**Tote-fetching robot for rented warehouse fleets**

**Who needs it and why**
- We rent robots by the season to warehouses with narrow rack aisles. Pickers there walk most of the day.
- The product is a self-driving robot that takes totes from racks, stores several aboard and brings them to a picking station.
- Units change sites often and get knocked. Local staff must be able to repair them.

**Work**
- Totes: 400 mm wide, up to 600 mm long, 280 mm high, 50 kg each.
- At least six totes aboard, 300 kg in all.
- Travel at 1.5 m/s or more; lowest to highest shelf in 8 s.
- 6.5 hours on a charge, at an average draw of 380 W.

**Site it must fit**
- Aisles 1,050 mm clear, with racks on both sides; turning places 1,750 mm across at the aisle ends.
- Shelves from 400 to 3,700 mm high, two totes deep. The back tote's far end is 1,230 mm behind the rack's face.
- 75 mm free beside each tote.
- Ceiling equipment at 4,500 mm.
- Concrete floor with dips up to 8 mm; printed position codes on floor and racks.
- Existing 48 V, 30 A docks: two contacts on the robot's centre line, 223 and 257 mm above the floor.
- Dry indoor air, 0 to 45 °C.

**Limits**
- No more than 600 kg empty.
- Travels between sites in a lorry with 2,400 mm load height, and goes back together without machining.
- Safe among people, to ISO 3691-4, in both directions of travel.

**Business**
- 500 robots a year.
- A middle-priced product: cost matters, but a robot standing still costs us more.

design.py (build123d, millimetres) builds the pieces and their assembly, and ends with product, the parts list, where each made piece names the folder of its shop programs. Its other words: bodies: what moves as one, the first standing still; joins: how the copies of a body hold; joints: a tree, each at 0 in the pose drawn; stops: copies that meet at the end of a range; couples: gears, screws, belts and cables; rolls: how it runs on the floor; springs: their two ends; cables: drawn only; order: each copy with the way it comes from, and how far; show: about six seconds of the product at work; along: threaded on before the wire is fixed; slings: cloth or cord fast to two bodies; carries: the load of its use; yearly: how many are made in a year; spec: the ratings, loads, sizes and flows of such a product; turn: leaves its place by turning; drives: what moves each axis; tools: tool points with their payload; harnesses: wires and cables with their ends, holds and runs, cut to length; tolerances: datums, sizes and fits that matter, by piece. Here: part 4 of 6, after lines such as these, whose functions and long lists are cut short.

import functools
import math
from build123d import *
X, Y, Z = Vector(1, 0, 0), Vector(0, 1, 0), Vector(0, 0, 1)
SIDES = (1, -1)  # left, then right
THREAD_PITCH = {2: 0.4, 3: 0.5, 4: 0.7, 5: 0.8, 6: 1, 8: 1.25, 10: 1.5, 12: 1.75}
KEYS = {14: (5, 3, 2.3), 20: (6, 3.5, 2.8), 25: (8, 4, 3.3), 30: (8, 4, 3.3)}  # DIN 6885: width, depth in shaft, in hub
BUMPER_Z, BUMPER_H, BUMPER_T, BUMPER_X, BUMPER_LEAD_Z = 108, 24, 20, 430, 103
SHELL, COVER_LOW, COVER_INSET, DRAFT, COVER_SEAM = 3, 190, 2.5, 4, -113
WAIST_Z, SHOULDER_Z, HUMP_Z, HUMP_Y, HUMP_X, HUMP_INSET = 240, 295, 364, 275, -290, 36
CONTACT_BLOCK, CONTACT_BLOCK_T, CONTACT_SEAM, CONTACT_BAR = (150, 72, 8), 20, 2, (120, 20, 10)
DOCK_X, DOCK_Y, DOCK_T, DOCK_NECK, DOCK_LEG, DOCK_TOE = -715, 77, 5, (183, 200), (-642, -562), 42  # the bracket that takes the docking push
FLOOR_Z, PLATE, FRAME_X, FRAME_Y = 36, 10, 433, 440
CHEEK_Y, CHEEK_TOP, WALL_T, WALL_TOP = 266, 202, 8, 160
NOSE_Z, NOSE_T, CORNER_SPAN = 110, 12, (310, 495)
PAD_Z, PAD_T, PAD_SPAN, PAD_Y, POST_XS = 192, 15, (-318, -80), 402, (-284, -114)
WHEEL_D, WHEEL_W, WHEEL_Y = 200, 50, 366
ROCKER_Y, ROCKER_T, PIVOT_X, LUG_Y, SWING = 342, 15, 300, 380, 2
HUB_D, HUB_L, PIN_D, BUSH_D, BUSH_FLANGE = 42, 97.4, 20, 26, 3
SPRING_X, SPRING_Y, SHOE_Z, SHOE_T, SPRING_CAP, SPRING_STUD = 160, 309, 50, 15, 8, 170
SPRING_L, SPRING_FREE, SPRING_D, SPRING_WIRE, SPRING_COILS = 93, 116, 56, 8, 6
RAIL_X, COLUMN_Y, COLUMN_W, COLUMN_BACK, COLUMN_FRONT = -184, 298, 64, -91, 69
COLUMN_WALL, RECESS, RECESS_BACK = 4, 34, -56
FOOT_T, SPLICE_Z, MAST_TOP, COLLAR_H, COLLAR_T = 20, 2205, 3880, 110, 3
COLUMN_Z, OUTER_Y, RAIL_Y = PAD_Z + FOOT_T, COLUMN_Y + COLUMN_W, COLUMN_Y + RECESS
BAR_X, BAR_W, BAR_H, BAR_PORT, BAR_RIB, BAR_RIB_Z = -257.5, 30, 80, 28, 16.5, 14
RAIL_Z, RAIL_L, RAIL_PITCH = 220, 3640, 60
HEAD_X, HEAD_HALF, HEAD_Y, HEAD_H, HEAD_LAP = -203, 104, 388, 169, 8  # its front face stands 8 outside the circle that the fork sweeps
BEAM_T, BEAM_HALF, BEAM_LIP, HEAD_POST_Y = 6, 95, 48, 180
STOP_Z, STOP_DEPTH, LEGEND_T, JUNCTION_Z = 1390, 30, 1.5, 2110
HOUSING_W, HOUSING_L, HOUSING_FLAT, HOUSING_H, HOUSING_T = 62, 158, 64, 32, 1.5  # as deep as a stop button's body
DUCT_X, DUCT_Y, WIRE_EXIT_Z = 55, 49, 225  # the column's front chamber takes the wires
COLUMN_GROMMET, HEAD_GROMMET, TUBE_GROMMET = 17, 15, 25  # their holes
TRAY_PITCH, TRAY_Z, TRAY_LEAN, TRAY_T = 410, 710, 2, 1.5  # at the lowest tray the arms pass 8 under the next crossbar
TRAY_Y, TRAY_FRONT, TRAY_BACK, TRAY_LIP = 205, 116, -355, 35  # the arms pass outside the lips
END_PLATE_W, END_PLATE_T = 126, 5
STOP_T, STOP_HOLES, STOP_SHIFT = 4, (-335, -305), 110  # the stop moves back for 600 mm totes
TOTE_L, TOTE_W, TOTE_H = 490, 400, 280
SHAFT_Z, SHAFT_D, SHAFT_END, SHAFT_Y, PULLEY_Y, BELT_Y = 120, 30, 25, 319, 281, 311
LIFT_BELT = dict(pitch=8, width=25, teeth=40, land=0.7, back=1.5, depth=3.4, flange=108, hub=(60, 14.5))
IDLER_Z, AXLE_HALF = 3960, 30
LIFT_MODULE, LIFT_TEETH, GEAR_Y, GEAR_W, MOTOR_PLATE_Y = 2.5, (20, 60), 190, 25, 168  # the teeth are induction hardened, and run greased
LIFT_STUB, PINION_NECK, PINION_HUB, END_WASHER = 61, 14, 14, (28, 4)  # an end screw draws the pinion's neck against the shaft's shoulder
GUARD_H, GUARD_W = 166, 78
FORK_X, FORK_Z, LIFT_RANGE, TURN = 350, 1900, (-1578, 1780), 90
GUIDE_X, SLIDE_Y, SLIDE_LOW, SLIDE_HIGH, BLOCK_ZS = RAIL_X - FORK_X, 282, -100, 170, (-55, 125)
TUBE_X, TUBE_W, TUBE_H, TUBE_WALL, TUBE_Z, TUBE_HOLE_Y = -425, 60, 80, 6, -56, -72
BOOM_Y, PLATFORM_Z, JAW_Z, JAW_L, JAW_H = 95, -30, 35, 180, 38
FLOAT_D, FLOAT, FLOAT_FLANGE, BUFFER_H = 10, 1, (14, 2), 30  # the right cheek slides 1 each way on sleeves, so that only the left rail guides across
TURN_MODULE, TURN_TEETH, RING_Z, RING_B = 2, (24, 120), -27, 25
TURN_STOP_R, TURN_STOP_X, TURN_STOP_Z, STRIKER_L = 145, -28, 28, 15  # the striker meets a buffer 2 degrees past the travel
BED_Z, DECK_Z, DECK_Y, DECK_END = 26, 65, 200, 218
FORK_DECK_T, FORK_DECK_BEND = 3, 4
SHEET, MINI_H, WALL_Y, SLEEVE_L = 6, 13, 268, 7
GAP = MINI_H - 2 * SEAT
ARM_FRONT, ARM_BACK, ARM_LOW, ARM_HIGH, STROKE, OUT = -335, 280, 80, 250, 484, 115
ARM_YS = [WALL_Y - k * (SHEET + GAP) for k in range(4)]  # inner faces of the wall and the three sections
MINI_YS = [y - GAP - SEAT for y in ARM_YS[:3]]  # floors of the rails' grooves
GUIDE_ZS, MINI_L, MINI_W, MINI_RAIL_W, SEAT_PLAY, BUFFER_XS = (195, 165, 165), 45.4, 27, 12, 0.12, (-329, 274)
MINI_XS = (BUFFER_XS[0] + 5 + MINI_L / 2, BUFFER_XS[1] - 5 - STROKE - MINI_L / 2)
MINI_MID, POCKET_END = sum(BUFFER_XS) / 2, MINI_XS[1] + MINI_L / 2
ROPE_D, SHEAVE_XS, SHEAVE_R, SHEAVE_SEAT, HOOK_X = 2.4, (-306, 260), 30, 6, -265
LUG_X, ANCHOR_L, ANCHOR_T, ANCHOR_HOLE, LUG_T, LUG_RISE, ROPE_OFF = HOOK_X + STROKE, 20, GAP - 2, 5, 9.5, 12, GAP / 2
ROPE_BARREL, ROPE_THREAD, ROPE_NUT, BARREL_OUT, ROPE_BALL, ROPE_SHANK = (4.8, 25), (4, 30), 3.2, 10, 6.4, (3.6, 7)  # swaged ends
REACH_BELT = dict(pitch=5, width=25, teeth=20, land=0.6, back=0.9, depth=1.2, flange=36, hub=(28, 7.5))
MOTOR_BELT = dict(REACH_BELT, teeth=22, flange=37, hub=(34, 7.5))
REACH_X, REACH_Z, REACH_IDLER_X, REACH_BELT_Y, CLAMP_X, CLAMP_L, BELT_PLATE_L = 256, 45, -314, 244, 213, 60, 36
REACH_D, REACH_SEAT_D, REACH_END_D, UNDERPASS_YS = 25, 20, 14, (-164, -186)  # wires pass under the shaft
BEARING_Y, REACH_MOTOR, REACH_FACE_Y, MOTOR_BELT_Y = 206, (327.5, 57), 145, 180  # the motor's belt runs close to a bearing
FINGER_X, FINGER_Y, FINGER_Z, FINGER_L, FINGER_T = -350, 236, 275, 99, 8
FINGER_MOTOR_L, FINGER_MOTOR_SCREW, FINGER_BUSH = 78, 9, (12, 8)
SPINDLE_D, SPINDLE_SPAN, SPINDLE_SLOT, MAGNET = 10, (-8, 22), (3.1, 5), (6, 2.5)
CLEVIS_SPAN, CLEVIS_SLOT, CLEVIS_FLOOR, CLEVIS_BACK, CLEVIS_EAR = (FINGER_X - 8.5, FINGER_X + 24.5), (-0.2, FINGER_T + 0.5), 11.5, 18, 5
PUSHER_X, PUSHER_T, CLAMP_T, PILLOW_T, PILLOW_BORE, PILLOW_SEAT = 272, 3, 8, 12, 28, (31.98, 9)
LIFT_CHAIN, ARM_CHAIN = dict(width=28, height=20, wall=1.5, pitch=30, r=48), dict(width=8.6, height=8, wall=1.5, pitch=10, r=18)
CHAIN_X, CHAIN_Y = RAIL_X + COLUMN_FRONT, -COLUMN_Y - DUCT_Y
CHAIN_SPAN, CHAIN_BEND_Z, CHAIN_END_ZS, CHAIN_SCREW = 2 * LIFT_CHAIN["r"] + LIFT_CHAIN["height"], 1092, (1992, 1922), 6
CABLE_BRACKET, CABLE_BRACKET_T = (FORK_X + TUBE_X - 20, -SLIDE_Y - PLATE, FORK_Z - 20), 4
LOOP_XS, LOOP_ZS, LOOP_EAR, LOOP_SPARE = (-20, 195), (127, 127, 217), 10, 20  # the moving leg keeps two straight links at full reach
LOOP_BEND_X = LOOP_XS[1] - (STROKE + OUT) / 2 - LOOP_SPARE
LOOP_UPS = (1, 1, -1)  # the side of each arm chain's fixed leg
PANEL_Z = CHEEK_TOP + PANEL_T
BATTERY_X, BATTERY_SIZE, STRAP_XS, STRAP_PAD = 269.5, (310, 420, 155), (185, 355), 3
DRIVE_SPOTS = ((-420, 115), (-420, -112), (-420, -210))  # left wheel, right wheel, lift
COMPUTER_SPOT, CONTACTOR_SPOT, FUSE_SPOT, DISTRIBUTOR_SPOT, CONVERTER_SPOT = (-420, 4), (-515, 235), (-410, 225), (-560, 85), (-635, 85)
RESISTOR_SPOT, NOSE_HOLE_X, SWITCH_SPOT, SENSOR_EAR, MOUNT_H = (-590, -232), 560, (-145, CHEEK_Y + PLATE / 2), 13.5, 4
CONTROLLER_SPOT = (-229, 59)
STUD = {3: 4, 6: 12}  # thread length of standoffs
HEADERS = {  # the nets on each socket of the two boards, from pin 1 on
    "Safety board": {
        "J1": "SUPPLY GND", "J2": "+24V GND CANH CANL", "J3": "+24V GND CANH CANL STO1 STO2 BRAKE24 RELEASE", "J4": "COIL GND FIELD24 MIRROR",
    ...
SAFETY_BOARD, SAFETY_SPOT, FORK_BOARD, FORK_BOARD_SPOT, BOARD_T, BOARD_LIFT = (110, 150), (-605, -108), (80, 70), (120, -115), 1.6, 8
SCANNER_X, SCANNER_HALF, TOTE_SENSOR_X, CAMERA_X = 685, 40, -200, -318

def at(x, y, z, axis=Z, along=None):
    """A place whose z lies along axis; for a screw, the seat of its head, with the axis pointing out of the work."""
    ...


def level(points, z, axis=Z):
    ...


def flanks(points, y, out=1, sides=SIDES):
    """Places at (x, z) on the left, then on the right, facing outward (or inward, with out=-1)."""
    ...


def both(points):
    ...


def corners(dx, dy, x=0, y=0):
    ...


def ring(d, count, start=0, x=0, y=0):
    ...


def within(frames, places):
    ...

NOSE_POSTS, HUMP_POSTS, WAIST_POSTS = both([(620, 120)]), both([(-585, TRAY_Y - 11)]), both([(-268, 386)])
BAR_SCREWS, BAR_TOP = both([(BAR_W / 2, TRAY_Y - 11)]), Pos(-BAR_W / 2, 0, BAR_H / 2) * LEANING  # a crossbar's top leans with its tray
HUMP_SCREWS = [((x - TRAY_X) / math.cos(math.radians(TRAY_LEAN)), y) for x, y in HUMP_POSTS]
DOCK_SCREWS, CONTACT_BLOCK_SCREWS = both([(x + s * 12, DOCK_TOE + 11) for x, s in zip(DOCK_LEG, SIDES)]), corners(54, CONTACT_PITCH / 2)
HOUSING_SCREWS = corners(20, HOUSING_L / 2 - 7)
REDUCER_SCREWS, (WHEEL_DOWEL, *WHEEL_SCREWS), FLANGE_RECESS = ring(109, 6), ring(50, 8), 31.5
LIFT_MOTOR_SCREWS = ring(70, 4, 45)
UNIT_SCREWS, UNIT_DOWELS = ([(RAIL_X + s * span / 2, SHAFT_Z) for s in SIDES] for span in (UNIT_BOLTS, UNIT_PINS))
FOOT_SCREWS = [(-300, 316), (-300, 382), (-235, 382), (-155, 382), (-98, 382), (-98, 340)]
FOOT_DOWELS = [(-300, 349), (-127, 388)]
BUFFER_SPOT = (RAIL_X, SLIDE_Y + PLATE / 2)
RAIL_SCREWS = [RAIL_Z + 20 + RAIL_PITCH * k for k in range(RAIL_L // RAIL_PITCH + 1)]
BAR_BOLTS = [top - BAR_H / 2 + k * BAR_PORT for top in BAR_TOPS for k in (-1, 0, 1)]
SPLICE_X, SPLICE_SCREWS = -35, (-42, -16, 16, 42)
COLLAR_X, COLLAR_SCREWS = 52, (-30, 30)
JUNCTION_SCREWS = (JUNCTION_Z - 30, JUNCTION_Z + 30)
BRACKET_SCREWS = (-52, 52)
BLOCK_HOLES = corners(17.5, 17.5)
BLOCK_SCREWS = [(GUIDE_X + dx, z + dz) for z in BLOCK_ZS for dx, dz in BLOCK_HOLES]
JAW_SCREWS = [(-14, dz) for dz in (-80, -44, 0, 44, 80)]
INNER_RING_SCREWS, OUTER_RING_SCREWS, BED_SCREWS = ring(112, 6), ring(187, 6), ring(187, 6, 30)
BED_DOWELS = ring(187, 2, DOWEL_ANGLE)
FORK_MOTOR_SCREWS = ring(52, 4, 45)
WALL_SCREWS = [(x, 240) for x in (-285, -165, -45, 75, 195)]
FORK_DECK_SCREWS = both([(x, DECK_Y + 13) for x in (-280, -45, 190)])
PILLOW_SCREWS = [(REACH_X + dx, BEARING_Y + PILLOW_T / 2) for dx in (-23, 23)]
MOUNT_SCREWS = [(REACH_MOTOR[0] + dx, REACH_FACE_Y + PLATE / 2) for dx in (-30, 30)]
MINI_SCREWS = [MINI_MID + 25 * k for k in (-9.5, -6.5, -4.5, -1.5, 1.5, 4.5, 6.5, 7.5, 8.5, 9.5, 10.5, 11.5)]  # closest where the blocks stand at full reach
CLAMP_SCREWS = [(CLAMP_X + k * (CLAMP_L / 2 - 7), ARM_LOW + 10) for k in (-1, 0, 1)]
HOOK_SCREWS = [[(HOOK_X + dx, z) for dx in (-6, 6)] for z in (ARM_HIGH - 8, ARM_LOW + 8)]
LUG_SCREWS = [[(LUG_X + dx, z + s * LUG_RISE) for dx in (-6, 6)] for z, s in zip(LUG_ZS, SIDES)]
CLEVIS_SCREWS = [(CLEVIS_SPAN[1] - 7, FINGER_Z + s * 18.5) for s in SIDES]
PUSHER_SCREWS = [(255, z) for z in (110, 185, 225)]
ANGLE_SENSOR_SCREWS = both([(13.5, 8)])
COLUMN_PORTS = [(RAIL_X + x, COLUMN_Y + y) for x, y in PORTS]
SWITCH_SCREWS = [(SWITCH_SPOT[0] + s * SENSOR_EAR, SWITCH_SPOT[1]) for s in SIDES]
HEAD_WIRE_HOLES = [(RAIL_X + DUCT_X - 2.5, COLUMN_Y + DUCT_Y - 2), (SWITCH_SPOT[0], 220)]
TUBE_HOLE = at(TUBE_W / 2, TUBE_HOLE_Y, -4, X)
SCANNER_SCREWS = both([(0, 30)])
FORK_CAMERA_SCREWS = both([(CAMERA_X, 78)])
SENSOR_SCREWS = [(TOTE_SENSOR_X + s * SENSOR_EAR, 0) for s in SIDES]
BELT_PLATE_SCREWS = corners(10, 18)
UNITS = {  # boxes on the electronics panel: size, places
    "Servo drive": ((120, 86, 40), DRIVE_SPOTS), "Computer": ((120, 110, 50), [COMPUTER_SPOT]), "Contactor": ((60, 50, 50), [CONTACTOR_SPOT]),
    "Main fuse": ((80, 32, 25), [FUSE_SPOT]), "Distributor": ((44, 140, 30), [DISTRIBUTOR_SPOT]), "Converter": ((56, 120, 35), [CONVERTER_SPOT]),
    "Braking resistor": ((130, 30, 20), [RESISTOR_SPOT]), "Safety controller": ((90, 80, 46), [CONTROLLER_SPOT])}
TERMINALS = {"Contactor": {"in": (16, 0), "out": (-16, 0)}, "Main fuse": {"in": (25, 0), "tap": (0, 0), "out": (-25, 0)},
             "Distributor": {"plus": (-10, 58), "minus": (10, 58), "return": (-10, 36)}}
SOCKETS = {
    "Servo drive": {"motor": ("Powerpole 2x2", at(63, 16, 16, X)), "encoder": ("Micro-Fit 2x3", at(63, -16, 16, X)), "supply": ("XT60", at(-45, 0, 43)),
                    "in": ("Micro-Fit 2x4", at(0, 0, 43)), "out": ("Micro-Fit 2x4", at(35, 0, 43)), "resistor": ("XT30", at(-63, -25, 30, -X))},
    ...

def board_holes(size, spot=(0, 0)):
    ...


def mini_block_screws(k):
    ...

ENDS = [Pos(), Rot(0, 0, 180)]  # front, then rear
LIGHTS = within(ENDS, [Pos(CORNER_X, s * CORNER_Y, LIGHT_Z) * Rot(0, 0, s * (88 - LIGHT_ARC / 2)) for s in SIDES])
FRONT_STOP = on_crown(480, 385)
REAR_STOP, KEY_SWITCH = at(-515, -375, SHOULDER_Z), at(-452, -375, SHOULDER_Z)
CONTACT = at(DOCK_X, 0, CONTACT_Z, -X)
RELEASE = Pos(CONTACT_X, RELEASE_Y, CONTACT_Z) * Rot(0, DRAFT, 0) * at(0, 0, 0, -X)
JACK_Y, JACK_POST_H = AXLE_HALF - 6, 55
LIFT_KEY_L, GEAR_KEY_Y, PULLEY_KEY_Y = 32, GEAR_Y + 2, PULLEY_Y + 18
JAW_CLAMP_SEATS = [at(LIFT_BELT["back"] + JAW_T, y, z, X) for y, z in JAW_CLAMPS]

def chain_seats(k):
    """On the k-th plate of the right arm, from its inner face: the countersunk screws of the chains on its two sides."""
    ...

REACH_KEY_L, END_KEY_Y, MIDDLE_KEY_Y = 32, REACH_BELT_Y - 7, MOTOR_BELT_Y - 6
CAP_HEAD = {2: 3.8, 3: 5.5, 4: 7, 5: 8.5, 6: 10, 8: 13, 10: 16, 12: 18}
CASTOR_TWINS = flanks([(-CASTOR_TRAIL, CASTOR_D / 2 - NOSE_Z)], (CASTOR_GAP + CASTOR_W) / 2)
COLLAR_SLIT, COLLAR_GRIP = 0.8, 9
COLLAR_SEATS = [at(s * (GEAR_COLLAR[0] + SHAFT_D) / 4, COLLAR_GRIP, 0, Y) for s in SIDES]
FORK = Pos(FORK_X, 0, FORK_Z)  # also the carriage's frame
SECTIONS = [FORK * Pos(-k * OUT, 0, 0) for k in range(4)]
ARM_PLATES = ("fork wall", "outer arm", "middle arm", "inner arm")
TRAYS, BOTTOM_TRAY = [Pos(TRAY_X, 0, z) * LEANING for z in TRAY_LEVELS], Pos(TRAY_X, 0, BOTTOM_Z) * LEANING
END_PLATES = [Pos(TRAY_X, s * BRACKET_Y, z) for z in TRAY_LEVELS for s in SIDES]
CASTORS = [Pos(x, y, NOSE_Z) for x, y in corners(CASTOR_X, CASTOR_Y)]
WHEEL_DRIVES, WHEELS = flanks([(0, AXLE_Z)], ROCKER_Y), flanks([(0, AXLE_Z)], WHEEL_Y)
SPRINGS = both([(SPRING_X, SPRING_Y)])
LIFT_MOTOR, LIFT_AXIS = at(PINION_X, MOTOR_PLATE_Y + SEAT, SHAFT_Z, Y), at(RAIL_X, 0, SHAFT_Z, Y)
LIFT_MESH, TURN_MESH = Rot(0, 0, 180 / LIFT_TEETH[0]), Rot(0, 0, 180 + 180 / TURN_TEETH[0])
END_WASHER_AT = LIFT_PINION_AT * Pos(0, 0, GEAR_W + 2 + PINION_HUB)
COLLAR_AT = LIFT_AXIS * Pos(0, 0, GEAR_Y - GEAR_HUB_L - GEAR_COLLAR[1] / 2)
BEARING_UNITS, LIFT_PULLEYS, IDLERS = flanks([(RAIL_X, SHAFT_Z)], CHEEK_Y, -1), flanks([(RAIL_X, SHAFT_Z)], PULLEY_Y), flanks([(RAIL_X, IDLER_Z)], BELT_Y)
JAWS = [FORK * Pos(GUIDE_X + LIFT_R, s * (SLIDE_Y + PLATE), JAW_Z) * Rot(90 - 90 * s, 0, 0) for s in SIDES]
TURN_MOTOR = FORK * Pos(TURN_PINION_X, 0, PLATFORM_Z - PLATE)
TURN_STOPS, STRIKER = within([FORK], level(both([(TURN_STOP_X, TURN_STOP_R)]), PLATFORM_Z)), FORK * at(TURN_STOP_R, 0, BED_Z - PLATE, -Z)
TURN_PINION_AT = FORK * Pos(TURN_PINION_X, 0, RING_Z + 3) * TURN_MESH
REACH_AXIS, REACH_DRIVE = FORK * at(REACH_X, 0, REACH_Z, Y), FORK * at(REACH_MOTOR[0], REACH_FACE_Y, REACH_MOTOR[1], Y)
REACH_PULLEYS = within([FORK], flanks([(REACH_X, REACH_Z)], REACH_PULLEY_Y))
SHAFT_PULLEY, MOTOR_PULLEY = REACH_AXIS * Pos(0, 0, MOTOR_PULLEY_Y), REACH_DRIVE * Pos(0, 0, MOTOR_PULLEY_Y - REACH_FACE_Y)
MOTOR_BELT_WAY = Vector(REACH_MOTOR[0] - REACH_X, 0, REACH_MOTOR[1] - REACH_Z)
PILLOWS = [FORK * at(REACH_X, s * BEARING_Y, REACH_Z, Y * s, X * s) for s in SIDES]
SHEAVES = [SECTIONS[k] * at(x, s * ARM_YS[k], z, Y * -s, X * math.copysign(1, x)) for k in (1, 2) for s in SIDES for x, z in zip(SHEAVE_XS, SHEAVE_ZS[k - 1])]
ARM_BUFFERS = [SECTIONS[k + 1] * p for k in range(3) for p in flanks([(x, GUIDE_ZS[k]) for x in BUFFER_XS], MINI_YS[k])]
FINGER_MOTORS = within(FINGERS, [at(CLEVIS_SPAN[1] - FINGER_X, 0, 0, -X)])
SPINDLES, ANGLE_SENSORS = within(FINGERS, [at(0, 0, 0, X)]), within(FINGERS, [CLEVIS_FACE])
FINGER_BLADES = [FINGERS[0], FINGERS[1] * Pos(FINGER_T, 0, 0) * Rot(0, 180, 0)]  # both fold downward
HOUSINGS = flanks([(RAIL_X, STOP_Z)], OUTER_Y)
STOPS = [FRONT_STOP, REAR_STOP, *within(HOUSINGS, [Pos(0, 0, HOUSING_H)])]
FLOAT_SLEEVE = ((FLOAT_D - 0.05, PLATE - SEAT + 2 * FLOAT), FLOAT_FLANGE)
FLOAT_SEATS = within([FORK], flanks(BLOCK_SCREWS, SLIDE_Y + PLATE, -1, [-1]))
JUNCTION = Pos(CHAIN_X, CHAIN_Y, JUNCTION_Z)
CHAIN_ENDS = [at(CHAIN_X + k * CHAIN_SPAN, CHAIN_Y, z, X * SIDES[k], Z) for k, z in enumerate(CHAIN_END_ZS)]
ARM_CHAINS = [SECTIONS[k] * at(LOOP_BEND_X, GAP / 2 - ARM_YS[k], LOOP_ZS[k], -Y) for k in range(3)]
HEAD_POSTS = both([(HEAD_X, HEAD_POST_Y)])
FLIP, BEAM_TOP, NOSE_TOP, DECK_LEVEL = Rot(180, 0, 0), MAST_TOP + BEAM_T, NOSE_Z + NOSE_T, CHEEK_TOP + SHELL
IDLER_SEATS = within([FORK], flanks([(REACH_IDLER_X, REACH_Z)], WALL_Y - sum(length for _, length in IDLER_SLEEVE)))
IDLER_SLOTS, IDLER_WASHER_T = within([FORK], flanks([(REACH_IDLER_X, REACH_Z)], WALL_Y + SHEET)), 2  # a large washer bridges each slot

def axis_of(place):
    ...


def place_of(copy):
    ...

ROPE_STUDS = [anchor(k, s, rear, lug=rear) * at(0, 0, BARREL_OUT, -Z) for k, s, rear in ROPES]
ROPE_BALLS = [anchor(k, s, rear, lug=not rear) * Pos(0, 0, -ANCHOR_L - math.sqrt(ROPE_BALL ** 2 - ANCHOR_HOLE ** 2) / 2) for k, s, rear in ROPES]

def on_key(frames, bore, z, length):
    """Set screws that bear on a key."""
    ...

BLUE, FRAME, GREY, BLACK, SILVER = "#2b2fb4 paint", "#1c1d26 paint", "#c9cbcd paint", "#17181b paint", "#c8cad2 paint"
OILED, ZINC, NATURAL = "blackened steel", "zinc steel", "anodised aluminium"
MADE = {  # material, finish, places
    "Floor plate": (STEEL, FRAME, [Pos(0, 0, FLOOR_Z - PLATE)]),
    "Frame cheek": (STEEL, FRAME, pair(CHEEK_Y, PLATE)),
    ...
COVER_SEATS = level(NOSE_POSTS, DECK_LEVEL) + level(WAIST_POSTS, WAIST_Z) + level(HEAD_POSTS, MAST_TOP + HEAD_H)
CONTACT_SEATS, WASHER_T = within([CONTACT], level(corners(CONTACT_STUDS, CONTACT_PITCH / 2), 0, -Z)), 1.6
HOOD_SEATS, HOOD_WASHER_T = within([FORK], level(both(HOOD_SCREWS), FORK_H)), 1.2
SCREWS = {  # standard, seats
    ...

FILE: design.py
    "Contact bracket screw": ("ISO4762 M6x16", level(DOCK_SCREWS, NOSE_TOP + DOCK_T)),
    "Contact block screw": ("ISO4762 M5x16", within([CONTACT], level(CONTACT_BLOCK_SCREWS, -DOCK_T, -Z))),
    "Contact screw": ("ISO7380 M6x30", within(CONTACT_SEATS, [Pos(0, 0, WASHER_T)])),
    "Foot screw": ("ISO4762 M12x35", level(both(FOOT_SCREWS), COLUMN_Z)),
    "Column screw": ("ISO10642 M12x45", level(both(COLUMN_PORTS), PAD_Z + 0.06, -Z)),
    "Splice screw": ("ISO7380 M8x25", flanks([(RAIL_X + SPLICE_X, SPLICE_Z + z) for z in SPLICE_SCREWS], OUTER_Y + COLLAR_T)),
    "Collar screw": ("ISO7380 M4x8", flanks([(RAIL_X + COLLAR_X, SPLICE_Z + z) for z in COLLAR_SCREWS], OUTER_Y + COLLAR_T)),
    "Stop housing screw": ("ISO7380 M4x8", within(HOUSINGS, level(HOUSING_SCREWS, HOUSING_T))),
    "Rail screw": ("ISO4762 M6x25", flanks([(RAIL_X, z) for z in RAIL_SCREWS], RAIL_Y - 13, -1)),
    "Crossbar screw": ("ISO7380 M8x80", flanks([(BAR_X, z) for z in BAR_BOLTS], OUTER_Y)),
    "Head screw": ("ISO4762 M12x30", level(both(COLUMN_PORTS), BEAM_TOP)),
    "Jack screw": ("ISO4026 M6x30", level(both([(RAIL_X, BELT_Y + s * JACK_Y) for s in SIDES]), BEAM_TOP + JACK_POST_H + 30)),
    "Limit switch screw": ("ISO7380 M4x10", level([(x, -y) for x, y in SWITCH_SCREWS], PAD_Z + 4) + level(SWITCH_SCREWS, MAST_TOP - 4, -Z)),
    "Junction screw": ("ISO7380 M4x8", within([JUNCTION], [at(4, 0, z - JUNCTION_Z, X) for z in JUNCTION_SCREWS])),
    "Lift chain screw": ("ISO7380 M4x6", within(CHAIN_ENDS, level(both([(0, CHAIN_SCREW)]), LIFT_CHAIN["wall"]))),
    "Arm chain screw": ("ISO10642 M3x10", [SECTIONS[k] * Pos(0, -ARM_YS[k], 0) * p * Pos(0, 0, -0.04) for k in range(4) for p in chain_seats(k)[::-1]]),
    "Tray screw": ("ISO7380 M6x16", within(END_PLATES, [at(-END_PLATE_T, y, BAR_RIB_Z - BAR_H / 2, -X) for y in BRACKET_SCREWS])),
    "Bottom tray screw": ("ISO7380 M6x16", within([BOTTOM_TRAY], level(BAR_SCREWS, TRAY_T)) + level(HUMP_POSTS, (BOTTOM_TRAY * Pos(HUMP_SCREWS[0][0] + 4, 0, TRAY_T)).position.Z)),
    "Tray stop screw": ("ISO7380 M4x6", within([*TRAYS, BOTTOM_TRAY], flanks([(x + STOP_SHIFT, 20) for x in STOP_HOLES], TRAY_Y - TRAY_T, -1))),
    "Lift block screw": ("ISO7380 M6x16", within([FORK], flanks(BLOCK_SCREWS, SLIDE_Y, -1, [1]))),
    "Float sleeve screw": ("ISO7380 M6x20", within(FLOAT_SEATS, [Pos(0, 0, sum(length for _, length in FLOAT_SLEEVE))])),
    "Jaw screw": ("ISO4762 M5x20", within(JAWS, [at(x, -PLATE, z, -Y) for x, z in JAW_SCREWS])),

    "Jaw clamp screw": ("ISO7380 M4x20", within(JAWS, JAW_CLAMP_SEATS)),
    "Turn motor screw": ("ISO4762 M5x20", within([TURN_MOTOR], level(FORK_MOTOR_SCREWS, PLATE))),
    "Turn pinion set screw": ("ISO4026 M4x5", on_key([TURN_PINION_AT], 14, 10, 5)),
    "Inner ring screw": ("ISO4762 M8x30", within([FORK], level(INNER_RING_SCREWS, PLATFORM_Z - PLATE, -Z))),
    "Outer ring screw": ("ISO4762 M8x30", within([FORK], level(OUTER_RING_SCREWS, RING_Z + 8.6, -Z))),
    "Fork plate screw": ("ISO7380 M8x25", within([FORK], level(BED_SCREWS, BED_Z))),
    "Striker screw": ("ISO4762 M10x25", [STRIKER * Pos(0, 0, STRIKER_L)]),
    "Wall screw": ("ISO7380 M6x16", within([FORK], level(both(WALL_SCREWS), BED_Z - PLATE - SHEET, -Z))),
    "Fork cover screw": ("ISO7380 M5x10", within(HOOD_SEATS, [Pos(0, 0, HOOD_WASHER_T)])),
    "Thread-locked deck screw": ("ISO7380 M4x10", within([FORK], level(FORK_DECK_SCREWS, BED_Z + FORK_DECK_T))),
    "Fork camera screw": ("ISO7380 M4x12", within([FORK], level(FORK_CAMERA_SCREWS, BED_Z + 4))),
    "Sensor screw": ("ISO4762 M3x8", within([FORK], level(SENSOR_SCREWS, BED_Z + 4))),
    "Fork board screw": ("ISO7380 M3x6", within([FORK], level(board_holes(FORK_BOARD, FORK_BOARD_SPOT), BED_Z + BOARD_LIFT + BOARD_T))),
    "Reach drive screw": ("ISO4762 M5x20", within([FORK], level(both(PILLOW_SCREWS) + MOUNT_SCREWS, BED_Z - PLATE, -Z))),
    "Reach motor screw": ("ISO7380 M5x20", within([REACH_DRIVE], level(FORK_MOTOR_SCREWS, PLATE))),
    "Reach set screw": ("ISO4026 M4x4", on_key(REACH_PULLEYS, REACH_END_D, 3.75, 4) + on_key([SHAFT_PULLEY], REACH_SEAT_D, 3.75, 4) + on_key([MOTOR_PULLEY], 14, 3.75, 4)),
    "Idler screw": ("ISO4762 M8x60", within(IDLER_SEATS, [FLIP])),
    "Arm block screw": ("ISO7380 M3x8", [SECTIONS[k] * p for k in range(3) for p in flanks(mini_block_screws(k), ARM_YS[k] + SHEET)]),
    "Arm rail screw": ("ISO4762 M3x8", [SECTIONS[k + 1] * p for k in range(3) for p in flanks([(x, GUIDE_ZS[k]) for x in MINI_SCREWS], MINI_YS[k] + 3.5)]),
    "Arm buffer screw": ("ISO7380 M5x12", within(ARM_BUFFERS, [Pos(0, 0, SLEEVE_L)])),
    "Sheave screw": ("ISO10642 M6x12", within(SHEAVES, [Pos(0, 0, SHEAVE_SEAT)])),
    "Clamp screw": ("ISO7380 M5x16", within([SECTIONS[1]], flanks(CLAMP_SCREWS, ARM_YS[1], -1))),
    "Belt plate screw": ("ISO4762 M3x12", within(MADE["Reach belt plate"][2], level(BELT_PLATE_SCREWS, -6, -Z))),
    "Hook screw": ("ISO7380 M4x12", [SECTIONS[k] * p for k in range(2) for p in flanks(HOOK_SCREWS[k], ARM_YS[k] + SHEET)]),
    "Lug screw": ("ISO7380 M4x12", [SECTIONS[k + 2] * p for k in range(2) for p in flanks(LUG_SCREWS[k], ARM_YS[k + 2], -1)]),
    "Thread-locked pusher screw": ("ISO7380 M4x8", within([SECTIONS[3]], flanks(PUSHER_SCREWS, ARM_YS[3] - PUSHER_T, -1))),
    "Clevis screw": ("ISO7380 M4x10", within([SECTIONS[3]], flanks(CLEVIS_SCREWS, ARM_YS[3] + SHEET + 5))),
    "Finger motor screw": ("ISO4762 M2x12", within(FINGER_MOTORS, level(both([(0, FINGER_MOTOR_SCREW)]), 8))),
    "Angle sensor screw": ("ISO7380 M3x6", within(ANGLE_SENSORS, level(ANGLE_SENSOR_SCREWS, 2))),
}


def thread(place, m, depth, pitch=None, male=False):
    return {"male": male, "d": m, "pitch": pitch or THREAD_PITCH[m], "from": list(place.position), "to": list((place * Pos(0, 0, -depth)).position)}


def threads(places, m, depth):
    return [thread(p, m, depth) for p in places]


def sold(name, material, finish, grams, cut=(), **more):
    return {"bought": name, "material": material, "finish": finish, "grams": grams, **({"threads": cut} if cut else {}), **more}


def standoff(m, length, stud=None):
    return sold(f"hexagon standoff M{m} x {length}, male and female", "steel", ZINC, round(0.0066 * CAP_HEAD[m] ** 2 * length, 1),
                [thread(Pos(), m, stud or STUD[m], male=True), thread(Pos(0, 0, length), m, STUD[m] + 3)])


def grommet(hole, wall):
    return sold(f"rubber grommet for a {hole} mm hole in a {wall} mm wall", "rubber", "black rubber", 1, flexible=True)


def pulley(kind, belt, bore, screw, grams):
    d, length = belt["hub"]
    return sold(f"timing pulley {kind}, {belt['teeth']} teeth, {belt['width']} mm belt, bore {bore}, keyway", "aluminium", "aluminium", grams,
                [thread(at(d / 2, 0, length / 2, X), screw, (d - bore) / 2 - KEYS[bore][2])])


CASTOR = "low twin-wheel swivel castor for vehicles, top plate 100 x 76, two wheels 75 x 25 polyurethane, trail 40, 300 kg"
DRIVE_WHEEL = "drive wheel 200 x 50, polyurethane on cast iron, 600 kg"
WHEEL_MOTOR = "servo gearmotor 48 V 750 W, 36 N m at 188 rpm, planetary reducer 16:1 with flange output, encoder, sin/cos safety encoder, brake 2.5 N m"
LIFT_GEARMOTOR = "servo gearmotor 48 V 1000 W, 30 N m at 300 rpm, planetary reducer 10:1, multi-turn absolute encoder, brake 5 N m"
TURN_GEARMOTOR = "servo gearmotor 48 V 200 W with CAN driver, 24 V logic supply and two-channel safe torque off, 19 N m at 75 rpm, right-angle reducer 40:1, multi-turn absolute encoder, brake 1.3 N m"
REACH_GEARMOTOR = "servo gearmotor 48 V 400 W with CAN driver, 24 V logic supply and two-channel safe torque off, 12 N m at 300 rpm, planetary reducer 10:1, multi-turn absolute encoder, brake 1.3 N m"
FINGER_GEARMOTOR = "DC motor 22 mm, 24 V 6 W, with suppression capacitors and gearhead 231:1"
LIFT_GUIDE, ARM_GUIDE = "profile rail 25, 3640 long, with standard blocks, 26.5 kN", "profile rail miniature 12, 590 long, with long blocks, 3.72 kN"
FLANGE_BEARING, TURN_BEARING = "two-bolt flange ball bearing, cast housing, shaft 30, 19.5 kN", "bolted crossed roller bearing 90 x 210 x 25, static 76.8 kN"
REACH_IDLER, SHEAVE = "toothed idler AT5, 20 teeth, 25 mm belt, on ball bearings", "steel rope sheave 60 mm on a 61804 ball bearing, with rope guard, for 2.4 mm rope"
STOP_22 = "short-body emergency stop M22 with leads, 2 NC"
KEY_22 = "key switch 22 mm, off, on and reset"
SPLIT_COLLAR = "two-piece clamp collar 30 x 54 x 15"
CASE = "#202124 paint"

BOUGHT = {  # what is ordered, places
    "Castor plate": (sold(CASTOR, "steel", ZINC, 420), CASTORS),
    "Castor fork": (sold(CASTOR, "steel", ZINC, 520), CASTORS),
    "Castor wheel": (sold(CASTOR, "polyurethane on steel", "#a8322d plastic", 300), within(CASTORS, CASTOR_TWINS)),
    "Rocker bush": (sold("flanged sintered bronze bush 20 x 26 x 25", "sintered bronze", "bronze", 42),
                    within(MADE["Rocker hub"][2], [turn * Pos(0, 0, -HUB_L / 2 - BUSH_FLANGE) for turn in (Pos(), FLIP)])),
    "Wheel gearmotor": (sold(WHEEL_MOTOR, "steel", CASE, 6600), WHEEL_DRIVES),
    "Wheel output flange": (sold(WHEEL_MOTOR, "steel", "ground steel", 700, threads(level(WHEEL_SCREWS, WHEEL_Y - ROCKER_Y), 6, 13)), WHEEL_DRIVES),
    "Wheel centre": (sold(DRIVE_WHEEL, "cast iron", SILVER, 2800), WHEELS),
    "Tyre": (sold(DRIVE_WHEEL, "polyurethane", "#a8322d plastic", 520), WHEELS),
    "Wheel dowel": ({"bought": "ISO2338 6x16"}, within(WHEELS, level([WHEEL_DOWEL], -8))),
    "Spring stud": (sold(f"threaded stud DIN 976 M10 x {SPRING_STUD}, 8.8, thread-locked", "steel", ZINC, 85, [thread(Pos(0, 0, SPRING_STUD), 10, SPRING_STUD, male=True)]),
                    level(SPRINGS, FLOOR_Z - PLATE)),  # long enough for the nut to start with the spring free
    "Spring nut": ({"bought": "ISO4032 M10"}, level(SPRINGS, SHOE_Z + SHOE_T + SPRING_L + SPRING_CAP)),
    "Lift gearmotor": (sold(LIFT_GEARMOTOR, "steel", CASE, 6400, threads(level(LIFT_MOTOR_SCREWS, 0), 6, 12)), [LIFT_MOTOR]),
    "Lift motor shaft": (sold(LIFT_GEARMOTOR, "steel", "ground steel", 300, [thread(at(0, 0, LIFT_STUB), 6, 16)]), [LIFT_MOTOR * LIFT_MESH]),
    "Pinion end washer": (sold("shaft end washer 6.6 x 28 x 4", "steel", OILED, 18), [END_WASHER_AT]),
    "Bearing unit housing": (sold(FLANGE_BEARING, "cast iron", "green paint", 790), BEARING_UNITS),
    "Bearing unit inner ring": (sold(FLANGE_BEARING, "bearing steel", "ground steel", 140, [thread(at(20, 0, 35, X), 6, 5)]), BEARING_UNITS),
    "Bearing dowel": ({"bought": "ISO2338 5x20"}, flanks(UNIT_DOWELS, CHEEK_Y + PLATE, -1)),  # the units are shifted on their screws to set the backlash, then pinned
    "Gear collar": (sold(SPLIT_COLLAR, "steel", OILED, 75, threads(COLLAR_SEATS, 6, COLLAR_GRIP - COLLAR_SLIT)), [COLLAR_AT]),
    "Gear collar cap": (sold(SPLIT_COLLAR, "steel", OILED, 75), [COLLAR_AT * FLIP]),
    "Gear spacer": (sold("steel spacer 30.2 x 38 x 10.5", "steel", OILED, 34), [LIFT_AXIS * Pos(0, 0, GEAR_Y + GEAR_W)]),
    "Lift key": (sold("parallel key DIN 6885 A 8 x 7 x 32", "steel", "bright steel", 13),
                 within([LIFT_AXIS], [Pos(SHAFT_D / 2, 0, GEAR_KEY_Y), *[Pos(SHAFT_END / 2, 0, s * PULLEY_KEY_Y) for s in SIDES]])),
    "Lift pulley": (pulley("HTD 8M", LIFT_BELT, SHAFT_END, 6, 700), LIFT_PULLEYS),
    "Top pulley": (sold("idler pulley HTD 8M, 40 teeth, 25 mm belt, seats for two 6004 bearings", "aluminium", "aluminium", 550), IDLERS),
    "Top bearing outer ring": ({"bought": "BEARING 6004"}, within(IDLERS, [Pos(0, 0, 4), Pos(0, 0, -16)])),
    "Top bearing inner ring": ({"bought": "BEARING 6004"}, within(IDLERS, [Pos(0, 0, 4), Pos(0, 0, -16)])),
    "Lift belt": (sold("timing belt HTD 8M, 25 wide, open length 8000, polyurethane with steel cords", "rubber", "#9a9c9e rubber", 1350, flexible=True),
                  [at(RAIL_X, s * BELT_Y, SHAFT_Z, Y, Z) for s in SIDES]),
    "Lift rail": (sold(LIFT_GUIDE, "bearing steel", "ground steel", 11680), [at(RAIL_X, s * RAIL_Y, RAIL_Z, Y * -s, Z) for s in SIDES]),
    "Lift block": (sold(LIFT_GUIDE, "bearing steel", "ground steel", 510, threads(level(BLOCK_HOLES, 40), 6, 8)),
                   [at(RAIL_X, s * RAIL_Y, FORK_Z + z, Y * -s, Z) for s in SIDES for z in BLOCK_ZS]),
    "Float sleeve": (sold("hardened flanged spacer 6.6 x 10 x 11, flange 14 x 2", "steel", "ground steel", 6), FLOAT_SEATS),
    "Buffer": (sold(f"polyurethane stop buffer 20 x {BUFFER_H}, 90 Shore A, stud M6", "polyurethane", "black rubber", 18, [thread(Pos(), 6, 6, male=True)]),
               level(both([BUFFER_SPOT]), PAD_Z) + level(both([BUFFER_SPOT]), MAST_TOP, -Z)),
    "Axle nut": ({"bought": "ISO4032 M12"}, within(IDLERS, [turn * Pos(0, 0, AXLE_HALF + BEAM_T) for turn in (Pos(), FLIP)])),
    "Foot dowel": ({"bought": "ISO2338 10x28"}, level(both(FOOT_DOWELS), PAD_Z - PAD_T)),
    "Nose post": (standoff(6, CHEEK_TOP - NOSE_TOP), level(NOSE_POSTS + HUMP_POSTS, NOSE_TOP)),
    "Hump post": (standoff(6, HUMP_Z - SHELL - PANEL_Z), level(HUMP_POSTS, PANEL_Z)),
    "Waist post": (standoff(6, WAIST_Z - SHELL - COLUMN_Z), level(WAIST_POSTS, COLUMN_Z)),
    "Head post": (standoff(6, HEAD_H - SHELL - BEAM_T, BEAM_T), level(HEAD_POSTS, BEAM_TOP)),
    "Safety board standoff": (standoff(3, BOARD_LIFT), level(board_holes(SAFETY_BOARD, SAFETY_SPOT), PANEL_Z)),
    "Fork board standoff": (standoff(3, BOARD_LIFT), within([FORK], level(board_holes(FORK_BOARD, FORK_BOARD_SPOT), BED_Z))),
    "Battery": (sold("LiFePO4 battery pack 48 V 65 Ah with BMS, thermistors and CAN", "steel", CASE, 30000), [Pos(BATTERY_X, 0, FLOOR_Z)]),
    "Strap pad": (sold("self-adhesive foam rubber strip 40 x 4 x 360", "foam", "black rubber", 9), [Pos(x, 0, FLOOR_Z + BATTERY_SIZE[2] + STRAP_PAD) for x in STRAP_XS]),
    "Servo drive": (sold("servo drive 48 V 30 A, 60 A peak, CANopen, safe torque off, brake output with its own supply and release inputs", "aluminium", CASE, 520), level(DRIVE_SPOTS, PANEL_Z)),
    "Computer": (sold("fanless robot controller 24 V 25 W with inertial sensor, Wi-Fi and CAN", "aluminium", NATURAL, 850), level([COMPUTER_SPOT], PANEL_Z)),
    "Contactor": (sold("DC contactor 80 V 100 A, coil 24 V 4 W, with mirror contact", "PA6-GF30 V0", "grey plastic", 300), level([CONTACTOR_SPOT], PANEL_Z)),
    "Main fuse": (sold("fuse holder with main fuse 58 V 80 A and a fused 10 A tap", "PA6-GF30 V0", "black plastic", 90), level([FUSE_SPOT], PANEL_Z)),
    "Distributor": (sold("fused distribution block 58 V with precharge, time-lag fuses 3 x 30 A and 1 x 15 A", "PA6-GF30 V0", "black plastic", 260), level([DISTRIBUTOR_SPOT], PANEL_Z)),
    "Converter": (sold("DC converter 48 V to 24 V, 150 W", "aluminium", "aluminium", 400), level([CONVERTER_SPOT], PANEL_Z)),
    "Braking resistor": (sold("aluminium-clad braking resistor 5 ohm", "aluminium", "aluminium", 180), level([RESISTOR_SPOT], PANEL_Z)),
    "Safety controller": (sold("safety controller 24 V 4 W, PL e, with test pulses, delayed outputs and safe speed monitoring of two sin/cos encoders", "PC", "yellow plastic", 280),
                          level([CONTROLLER_SPOT], PANEL_Z)),
    "Scanner": (sold("safety laser scanner 24 V 4 W, type 3, PL d, 3 m field, four field sets chosen by two input pairs, Ethernet, two OSSD outputs", "aluminium", "black plastic", 560,
                     threads(level(SCANNER_SCREWS, 0, -Z), 4, 10)), within(ENDS, [Pos(SCANNER_X, 0, NOSE_TOP)])),
    "Floor camera": (sold("floor code camera with ring light, powered over Ethernet", "aluminium", CASE, 240), [Pos(0, 0, FLOOR_Z)]),
    "Limit switch": (sold("inductive limit switch 24 V, PNP, 5 mm, sensing face at the side", "PBT", "black plastic", 25), [at(SWITCH_SPOT[0], -SWITCH_SPOT[1], PAD_Z), at(*SWITCH_SPOT, MAST_TOP, -Z)]),
    "Stop button": (sold(STOP_22, "PA6", "red plastic", 54, [thread(Pos(), 22, STOP_DEPTH, 1.5, True)]), STOPS),
    "Stop legend plate": (sold("legend plate 60, hole 22", "PC", "yellow plastic", 4), STOPS),
    "Key switch": (sold(KEY_22, "zinc", "chrome", 70, [thread(Pos(), 22, 40, 1.5, True)]), [KEY_SWITCH]),
    "Key legend plate": (sold("legend plate 60, hole 22, black", "PC", "black plastic", 4), [KEY_SWITCH]),
    "Brake release button": (sold("shrouded push button M22 with leads, 1 NO, 24 V 3 A", "PA6", "orange plastic", 22, [thread(Pos(), 22, 22, 1.5, True)]), [RELEASE]),
    "Sounder": (sold("warning sounder 24 V 1 W, 95 dB, stud M6, with leads", "ABS", "black plastic", 30, [thread(Pos(), 6, 10, male=True)]), [ENDS[1] * Pos(*NOSE_POSTS[1], NOSE_TOP)]),
    "Panel nut": (sold("panel nut M22 x 1.5", "PA6", "grey plastic", 4, [thread(Pos(0, 0, 6), 22, 6, 1.5)]),
                  within([FRONT_STOP, REAR_STOP, KEY_SWITCH, RELEASE], [Pos(0, 0, -SHELL - 6)]) + within(STOPS[2:], [Pos(0, 0, -HOUSING_T - 6)])),
    "Bumper": (sold("safety edge 24 x 20, self-adhesive, with end resistor", "rubber EPDM", "#3a3b40 rubber", 520), within(ENDS, [Pos(0, 0, BUMPER_Z)])),
    "Corner light": (sold("flexible LED strip 24 V 1 W, 150 long, self-adhesive", "silicone", "white plastic", 12), LIGHTS),
    "Column grommet": (grommet(COLUMN_GROMMET, COLUMN_WALL), flanks([(RAIL_X, WIRE_EXIT_Z), (RAIL_X + DUCT_X, WIRE_EXIT_Z), (RAIL_X, STOP_Z)], OUTER_Y)),
    "Head grommet": (grommet(HEAD_GROMMET, BEAM_T), level(HEAD_WIRE_HOLES, BEAM_TOP)),
    "Carriage grommet": (grommet(TUBE_GROMMET, TUBE_WALL), within(MADE["Carriage beam"][2], [TUBE_HOLE])),
    "Junction box": (sold("angled feed-through socket, 12 poles", "PA6", "black plastic", 30), [JUNCTION]),
    "Lift energy chain": (sold("light energy chain 28 x 20, R48, with end brackets", "PA6", "black plastic", 240, flexible=True),
                          [at(CHAIN_X + CHAIN_SPAN / 2, CHAIN_Y, CHAIN_BEND_Z, -Y, Z)]),
    "Outer energy chain": (sold("micro energy chain 5 x 5 inside, R18, right-hand brackets", "PA6", "black plastic", 14, flexible=True), ARM_CHAINS[:2]),
    "Inner energy chain": (sold("micro energy chain 5 x 5 inside, R18, left-hand brackets", "PA6", "black plastic", 14, flexible=True), ARM_CHAINS[2:]),
    "Arm chain nut": ({"bought": "ISO4032 M3"}, within(SCREWS["Arm chain screw"][1], [Pos(0, 0, -SHEET - ARM_CHAIN["wall"]) * FLIP * Rot(0, 0, 90)])),
    "Cover washer": (sold("large washer 6.4 x 18 x 1.6", "steel", ZINC, 2.8), COVER_SEATS + CONTACT_SEATS + level(HUMP_POSTS, HUMP_Z)),
    "Fork cover washer": (sold("large washer 5.3 x 15 x 1.2", "steel", ZINC, 1.4), HOOD_SEATS),
    "Contact spacer": (sold(f"brass spacer 6.4 x 10 x {CONTACT_BLOCK_T}", "brass", "brass", 7.8), within(CONTACT_SEATS, [FLIP])),  # the charging current's joint is metal on metal
    "Antenna": (sold("Wi-Fi antenna with self-adhesive foot", "ABS", "black plastic", 70), [Pos(HEAD_X, 60, BEAM_TOP)]),
    "Turn gearmotor": (sold(TURN_GEARMOTOR, "aluminium", CASE, 2900, threads(level(FORK_MOTOR_SCREWS, 0), 5, 12)), [TURN_MOTOR]),
    "Turn motor shaft": (sold(TURN_GEARMOTOR, "steel", "ground steel", 120), [TURN_MOTOR * TURN_MESH]),
    "Turn bearing inner ring": (sold(TURN_BEARING, "bearing steel", "ground steel", 1859, threads(level(ring(112, 12), RING_B), 8, RING_B)), [FORK * Pos(0, 0, RING_Z)]),
    "Turn bearing outer ring": (sold(TURN_BEARING, "bearing steel", "ground steel", 3041), [FORK * Pos(0, 0, RING_Z)]),
    "Fork dowel": ({"bought": "ISO2338 10x28"}, within([FORK], level(BED_DOWELS, RING_Z + RING_B))),
    "Turn buffer": (sold("polyurethane stop buffer 20 x 15, 90 Shore A, stud M6", "polyurethane", "black rubber", 11, [thread(Pos(), 6, 10, male=True)]),
                    within(TURN_STOPS, [at(0, 0, TURN_STOP_Z, X)])),
    "Striker": (sold("steel spacer 10.5 x 16 x 15", "steel", ZINC, 13), [STRIKER]),
    "Reach gearmotor": (sold(REACH_GEARMOTOR, "aluminium", CASE, 3050, threads(level(FORK_MOTOR_SCREWS, 0), 5, 12)), [REACH_DRIVE]),
    "Reach motor shaft": (sold(REACH_GEARMOTOR, "steel", "ground steel", 110), [REACH_DRIVE]),
    "Reach bearing outer ring": ({"bought": "BEARING 6002"}, PILLOWS),
    "Reach bearing inner ring": ({"bought": "BEARING 6002"}, PILLOWS),
    "Reach key": (sold("parallel key DIN 6885 A 5 x 5 x 32", "steel", "bright steel", 6), within([REACH_AXIS], [Pos(REACH_END_D / 2, 0, s * END_KEY_Y) for s in SIDES])),
    "Shaft pulley key": (sold("parallel key DIN 6885 A 6 x 6 x 32", "steel", "bright steel", 9), [REACH_AXIS * Pos(REACH_SEAT_D / 2, 0, MIDDLE_KEY_Y)]),
    "Reach pulley": (pulley("AT5", REACH_BELT, REACH_END_D, 4, 57), REACH_PULLEYS),
    "Shaft pulley": (pulley("AT5", MOTOR_BELT, REACH_SEAT_D, 4, 56), [SHAFT_PULLEY]),
    "Motor pulley": (pulley("AT5", MOTOR_BELT, 14, 4, 73), [MOTOR_PULLEY]),
    "Reach idler": (sold(REACH_IDLER, "aluminium", "aluminium", 50), within([FORK], flanks([(REACH_IDLER_X, REACH_Z)], REACH_BELT_Y))),
    "Reach idler sleeve": (sold(REACH_IDLER, "steel", "bright steel", 55), IDLER_SEATS),
    "Idler washer": (sold("large washer 8.4 x 24 x 2", "steel", ZINC, 6.2), IDLER_SLOTS),
    "Idler nut": ({"bought": "ISO4032 M8"}, within(IDLER_SLOTS, [Pos(0, 0, IDLER_WASHER_T)])),
    "Reach belt": (sold("timing belt AT5, 25 wide, endless, 1240 long, steel cords", "rubber", "black rubber", 105, flexible=True),
                   within([FORK], flanks([(REACH_IDLER_X, REACH_Z)], REACH_BELT_Y))),
    "Motor belt": (sold("timing belt AT5, 25 wide, endless, 255 long, steel cords", "rubber", "black rubber", 23, flexible=True),
                   [FORK * at(REACH_X, MOTOR_BELT_Y, REACH_Z, Y, MOTOR_BELT_WAY)]),
    "Arm rail": (sold(ARM_GUIDE, "bearing steel", "ground steel", 384), [SECTIONS[k + 1] * p for k in range(3) for p in flanks([(MINI_MID, GUIDE_ZS[k])], MINI_YS[k])]),
    "Arm block": (sold(ARM_GUIDE, "bearing steel", "ground steel", 54, threads(level(corners(10, 10), MINI_H), 3, 3.5)),
                  [SECTIONS[k] * p for k in range(3) for p in flanks([(x, GUIDE_ZS[k]) for x in MINI_XS], MINI_YS[k])]),
    "Arm buffer": (sold("rail end stop 20 x 10 x 7, polyurethane bonded on a steel core", "polyurethane on steel", "black rubber", 5), ARM_BUFFERS),
    "Sheave": (sold(SHEAVE, "steel", OILED, 140), SHEAVES),
    "Sheave hub": (sold(SHEAVE, "steel", OILED, 20), SHEAVES),
    "Rope stud": (sold("swage stud M4 x 30 for 2.4 mm wire rope", "stainless steel", "stainless steel", 5,
                       [thread(Pos(0, 0, ROPE_BARREL[1] + ROPE_THREAD[1]), *ROPE_THREAD, male=True)]), ROPE_STUDS),
    "Rope nut": ({"bought": "ISO4032 M4"}, within(ROPE_STUDS, [Pos(0, 0, BARREL_OUT + ANCHOR_L + k * ROPE_NUT) for k in range(2)])),
    "Rope ball": (sold("swage ball with shank for 2.4 mm wire rope", "stainless steel", "stainless steel", 1.2), ROPE_BALLS),
    "Finger gearmotor": (sold(FINGER_GEARMOTOR, "steel", "bright steel", 115, threads(level(both([(0, FINGER_MOTOR_SCREW)]), 0), 2, 5)), FINGER_MOTORS),
    "Finger motor shaft": (sold(FINGER_GEARMOTOR, "steel", "ground steel", 3), FINGER_MOTORS),
    "Finger bush": (sold("wrapped bronze bush 10 x 12 x 8, PTFE lined", "bronze", "bronze", 2),
                    within(SPINDLES, [Pos(0, 0, x) for x in (CLEVIS_SPAN[0] - FINGER_X, CLEVIS_SLOT[1] + 0.3)])),
    "Finger pin": (sold("coiled spring pin ISO 8750 3 x 20", "spring steel", "bright steel", 0.9), within(FINGER_BLADES, [Pos(FINGER_T / 2, 0, -10)])),
    "Sensor magnet": (sold("diametral magnet 6 x 2.5", "NdFeB", "nickel", 0.5), within(SPINDLES, [Pos(0, 0, SPINDLE_SPAN[0])])),
    "Angle sensor": (sold("absolute magnetic angle encoder 3.3 V, analogue output, with leads", "PBT", "black plastic", 4), ANGLE_SENSORS),
    "Fork camera": (sold("code camera 24 V with two lamps, CAN", "aluminium", CASE, 170), [FORK * Pos(CAMERA_X, 0, BED_Z)]),
    "Tote sensor": (sold("photoelectric sensor 24 V, diffuse, NPN", "PBT", "black plastic", 15), [FORK * Pos(TOTE_SENSOR_X, 0, BED_Z) * ENDS[1]]),
    "Tote": (sold("stacking tote 490 x 400 x 280", "PP", "#6f777b plastic", 1900, prop=True),
             [*within(TRAYS[:3], [Pos(TRAY_BACK + TOTE_L / 2, 0, TRAY_T)]), SECTIONS[3] * Pos(PUSHER_X - TOTE_L / 2, 0, DECK_Z)]),
}


# ---------------------------------------------------------------- Wiring

def panel_tie(x, y, d, along=X):
    return "Electronics panel-1", at(x, y, PANEL_Z, Z, along), d


def fork_tie(x, y, d, along=X):
    return "Fork plate-1", FORK * at(x, y, BED_Z, Z, along), d


def arm_tie(k, x, z, outside=False, along=X, s=-1):
    """On the k-th plate of an arm; the fingers' wires run in the right one."""
    plate = f"{'Left' if s > 0 else 'Right'} {ARM_PLATES[k]}-1"
    return plate, SECTIONS[k] * at(x, s * (ARM_YS[k] + SHEET * outside), z, Y * (s if outside else -s), along), GAP - 2 * MOUNT_H


TIE_OFF = 20  # from a chain's end screw to the tie that relieves it
LOOP_L = round(sum(LOOP_XS) - OUT + 2 * (TIE_OFF - LOOP_BEND_X) + math.pi * ARM_CHAIN["r"])
LIFT_LOOP_L = round(sum(CHAIN_END_ZS) + 2 * (TIE_OFF - CHAIN_BEND_Z) + math.pi * LIFT_CHAIN["r"])
TIES = {  # carrier, place of the mount, diameter of the bundle
    "b1": ("Frame cheek-1", at(-30, CHEEK_Y, 184, -Y), 17), "b2": ("Gear guard-1", at(-175, 236, FLOOR_Z + GUARD_H + TRAY_T), 17),
    "b3": ("Gear guard-1", at(-290, 208, FLOOR_Z + GUARD_H + TRAY_T), 17), "b4": panel_tie(-400, 183, 14), "b5": panel_tie(-480, 178, 14),
    "l1": panel_tie(-190, 125, 12), "l2": panel_tie(-265, 115, 12), "r1": panel_tie(-190, -125, 12), "r2": panel_tie(-265, -112, 12), "c1": panel_tie(-200, 4, 5.5),
    "f1": panel_tie(-495, -60, 12.5), "f2": panel_tie(-330, -60, 12.5), "f3": panel_tie(-255, -50, 14), "f4": panel_tie(-190, -50, 11),
    **{f"f{k}": ("Frame cheek-2", at(x, -CHEEK_Y, 184, Y), 10) for k, x in ((5, 60), (6, 205), (7, 345))},
    "n1": ("Nose plate-1", at(490, -232, NOSE_TOP), 10), "n2": ("Nose plate-1", at(535, -90, NOSE_TOP, Z, Y), 9), "n3": ("Nose plate-1", at(480, 260, NOSE_TOP, Z, Y), 4.5),
    "n6": ("Nose plate-1", at(510, 85, NOSE_TOP, Z, Y), 4.7), "n4": ("Nose plate-1", at(640, 0, NOSE_Z, -Z), 3.4), "n5": ("Nose plate-2", at(-640, 0, NOSE_Z, -Z), 3.4),
    **{f"h{k}": ("Rear cover-1", at(x, y, HUMP_Z - SHELL, -Z, Y), d) for k, x, y, d in ((1, -630, 90, 3.4), (2, -630, -70, 6.4), (5, -555, -90, 6))},

    **{f"h{k + 3}": ("Rear cover-1", at(-550, s * 310, SHOULDER_Z - SHELL, -Z, Y), d) for k, (s, d) in enumerate(zip(SIDES, (3.4, 6)))},
    "m1": panel_tie(-671, -70, 4.6, Y), "m2": panel_tie(-671.5, 135, 4.6, Y), "m3": panel_tie(-560, 270, 4.6), "m4": panel_tie(-430, 268, 8),
    "m5": ("Left lower column-1", at(-240, OUTER_Y, WIRE_EXIT_Z + 2, Y), 7.5), "m6": ("Head beam-1", at(-131, 250, BEAM_TOP, Z, Y), 7.5),
    "s1": panel_tie(-510, -195, 10.5, Y), "s2": panel_tie(-450, -266, 10.5), "s3": panel_tie(-380, -266, 10.5), "s4": ("Right lower column-1", at(-240, -OUTER_Y, WIRE_EXIT_Z + 2, -Y), 9),
    **{f"k{k + 1}": (carrier, CHAIN_ENDS[k] * Pos(TIE_OFF, 0), LIFT_CHAIN["height"] - 2 * MOUNT_H) for k, carrier in enumerate(("Right lower column-1", "Cable bracket-1"))},
    "k3": ("Cable bracket-1", Pos(*CABLE_BRACKET) * at(30, -36, 30, -Y, Z), 9),
    "t1": ("Carriage platform-1", FORK * at(-95, 66, PLATFORM_Z - PLATE, -Z), 9), "t2": fork_tie(72, -18, 9), "t3": fork_tie(180, -95, 8.5, Y),
    **{f"t{k + 4}": fork_tie(REACH_X - s * 41, UNDERPASS_YS[0], 8.5) for k, s in enumerate(SIDES)},
    **{f"g{k + 1}": fork_tie(REACH_X - s * 34, UNDERPASS_YS[1], 4.6) for k, s in enumerate(SIDES)},
    "e1": fork_tie(-250, -30, 4), "e2": fork_tie(-125, -45, 5), "e3": fork_tie(-30, -117, 5), "e4": fork_tie(35, -117, 5),
    **{f"{name}{k}": tie for k in range(3) for first, last in [[LOOP_ZS[k] + s * LOOP_UPS[k] * ARM_CHAIN["r"] for s in SIDES]]
       for name, tie in (("in", arm_tie(k, (255, 200, 245)[k], first)), ("from", arm_tie(k, LOOP_XS[0] + TIE_OFF, first)), ("to", arm_tie(k + 1, LOOP_XS[1] + TIE_OFF, last, True)))},
    "i1": arm_tie(3, 255, 268, True, Z), "i2": arm_tie(3, 170, 280, True), "i3": arm_tie(3, -110, 280, True),
    "i4": arm_tie(3, 220, 280, True, s=1), "i5": arm_tie(3, -110, 280, True, s=1), "i6": arm_tie(3, 30, 280, True), "i7": arm_tie(3, 55, 280, True, s=1),
    "i8": arm_tie(3, -296, 292, True), "i9": arm_tie(3, -296, 292, True, s=1),
    "in3": arm_tie(0, 125, LOOP_ZS[0] + ARM_CHAIN["r"]), "in4": arm_tie(2, 125, LOOP_ZS[2] - ARM_CHAIN["r"]), "in5": arm_tie(1, 100, LOOP_ZS[1] + ARM_CHAIN["r"]),
    **{f"p{k + 1}": ("Pusher-1", SECTIONS[3] * at(PUSHER_X + PUSHER_T, -s * 150, 238, X), 3) for k, s in enumerate(SIDES)}}
BOUGHT["Tie mount"] = (sold("self-adhesive cable tie mount 16 x 16", "PA6", "black plastic", 0.6), [place for _, place, _ in TIES.values()])
COLOURS = ("brown", "blue", "white", "yellow", "green", "grey", "pink", "violet")
MAST_BUS = (*(("+48V", "AWG18 flex red", 7), ("0V", "AWG18 flex black", 7)) * 2,  # two contacts a pole share the 14 A of turn and reach motors
            ("FORK24", "AWG22 flex orange", 1.8), ("GND", "AWG22 flex blue", 1.8), ("FORK_STO1", "AWG24 flex white", 0.1), ("FORK_STO2", "AWG24 flex yellow", 0.1))


def mounts(*carriers):
    return [f"Tie mount-{k}" for k, tie in enumerate(TIES.values(), 1) if tie[0] in carriers]


def point(k, x, y, z):
    """A point that moves with the fork (0) or one of its sections."""
    return list((SECTIONS[k] * Pos(x, y, z)).position)


def end(copy, by, local, **more):
    place = place_of(copy) * local
    return {"on": copy, "by": by, "at": list(place.position), "out": list(axis_of(place)), "row": list(place.x_axis.direction), **more}


def socket(copy, name, **more):
    return end(copy, *SOCKETS[copy.rpartition("-")[0]][name], **more)


def lead(copy, local, pitch=1.5):
    return end(copy, "lead", local, pitch=pitch)


def stud(unit, name, out):
    return end(f"{unit}-1", "ring M6", at(*TERMINALS[unit][name], UNITS[unit][0][2], out, Z))


def header(ref, board="Safety board", **more):
    return {"board": f"{board}-1", "ref": ref, **more}


def signals(ref, pins, to, amps=0.1, board="Safety board", size="AWG24"):
    """Wires from those pins of a board's socket to the pins of another end in turn."""
    nets = HEADERS[board][ref].split()
    return [[nets[pin - 1], f"{ref}.{pin}", f"{to}.{k + 1}", f"{size} {COLOURS[k % 8]}", amps] for k, pin in enumerate(pins)]


def supply(plus, minus, size, amps):
    return [[plus, "a.1", "b.1", f"{size} red", amps], [minus, "a.2", "b.2", f"{size} black", amps]]


def ethernet(a, b):
    return {"kind": "Cat6 patch cable", "d": 5.2, "from": a, "to": b, "amps": 0.3}


def can_pair(a, first, b, second):
    """The bus up the mast and in the fork, with its drain wire; first and second are its lowest pins."""
    cores = [[net, str(first + k), str(second + k), colour, 0.1] for k, (net, colour) in enumerate((("CANH", "white"), ("CANL", "brown"), ("GND", "grey")))]
    return {"kind": "2x0.25 screened twisted pair robot cable, 120 ohm", "d": 4.7, "from": a, "to": b, "cores": cores}


def covered(cover, *via, **more):
    return {"via": list(via), "cover": cover, **more}


def harness(name, after, ends, runs, wires=(), cables=(), cover=None, **loose):
    holds, runs = {}, [covered(cover, *run) if cover and isinstance(run, list) else run for run in runs]
    for stop in (stop for run in runs for stop in (run["via"] if isinstance(run, dict) else run)):
        if isinstance(stop, str) and stop in TIES:
            _, place, d = TIES[stop]
            holds[stop] = {"tie": f"Tie mount-{list(TIES).index(stop) + 1}", "at": list((place * Pos(0, 0, MOUNT_H + d / 2)).position), "along": list(place.x_axis.direction)}
            if stop.startswith(("from", "to", "i", "p")):  # tied plate by plate, as the arm is built
                holds[stop]["after"] = holds[stop]["tie"]
    return {"name": name, "after": after, "ends": ends, "holds": {**holds, **loose}, "runs": runs, "wires": list(wires), "cables": list(cables)}


def link(name, a, b, run, wires):
    return harness(name, "Safety board screw-1", {"a": a, "b": b}, [run], wires)


def motor_leads(name, motor, leads, drive, runs, amps):
    ends = {"power": lead(motor, leads[0], 4), "signal": lead(motor, leads[1]), "motor": socket(drive, "motor"), "encoder": socket(drive, "encoder", keyed="grey housing")}
    phases = [[f"{name} {net}", f"power.{k}", f"motor.{k}", f"2.5 mm2 silicone {colour}", amps * (k < 4)]
              for k, (net, colour) in enumerate((("U", "red"), ("V", "white"), ("W", "black"), ("frame", "green-yellow")), 1)]
    cores = [[f"{name} {net}", str(k + 1), str(k + 1), COLOURS[k], 0.5] for k, net in enumerate(("5 V", "0 V", "data+", "data-", "brake+", "brake-"))]
    return harness(name, "Panel screw-1", ends, [covered("braid", *run) if run[0] == "power" else run for run in runs], phases,
                   [{"kind": "6x0.25 screened cable", "d": 5.5, "from": "signal", "to": "encoder", "cores": cores}])


def inline(name, side=1, **more):
    """One half of a plug pair: that of the unit's own leads, or with side=-1 that of the harness."""
    by, carrier, place = PAIRS[name]
    return {"on": carrier, "by": by, "at": list(place.position), "out": list(axis_of(place) * side), "row": list(place.x_axis.direction), **more}


def pigtail(name, step, unit, way, mate, ref, pins, board="Safety board", size="AWG24", load=0.1, **more):
    nets = HEADERS[board][ref].split()
    return harness(name, step, {"a": unit, "b": inline(name, mates=mate, **more)}, [covered("sleeve", "a", *way, "b")],
                   [[nets[pin - 1], f"a.{k + 1}", f"b.{k + 1}", f"{size} {COLOURS[k]}", load] for k, pin in enumerate(pins)])
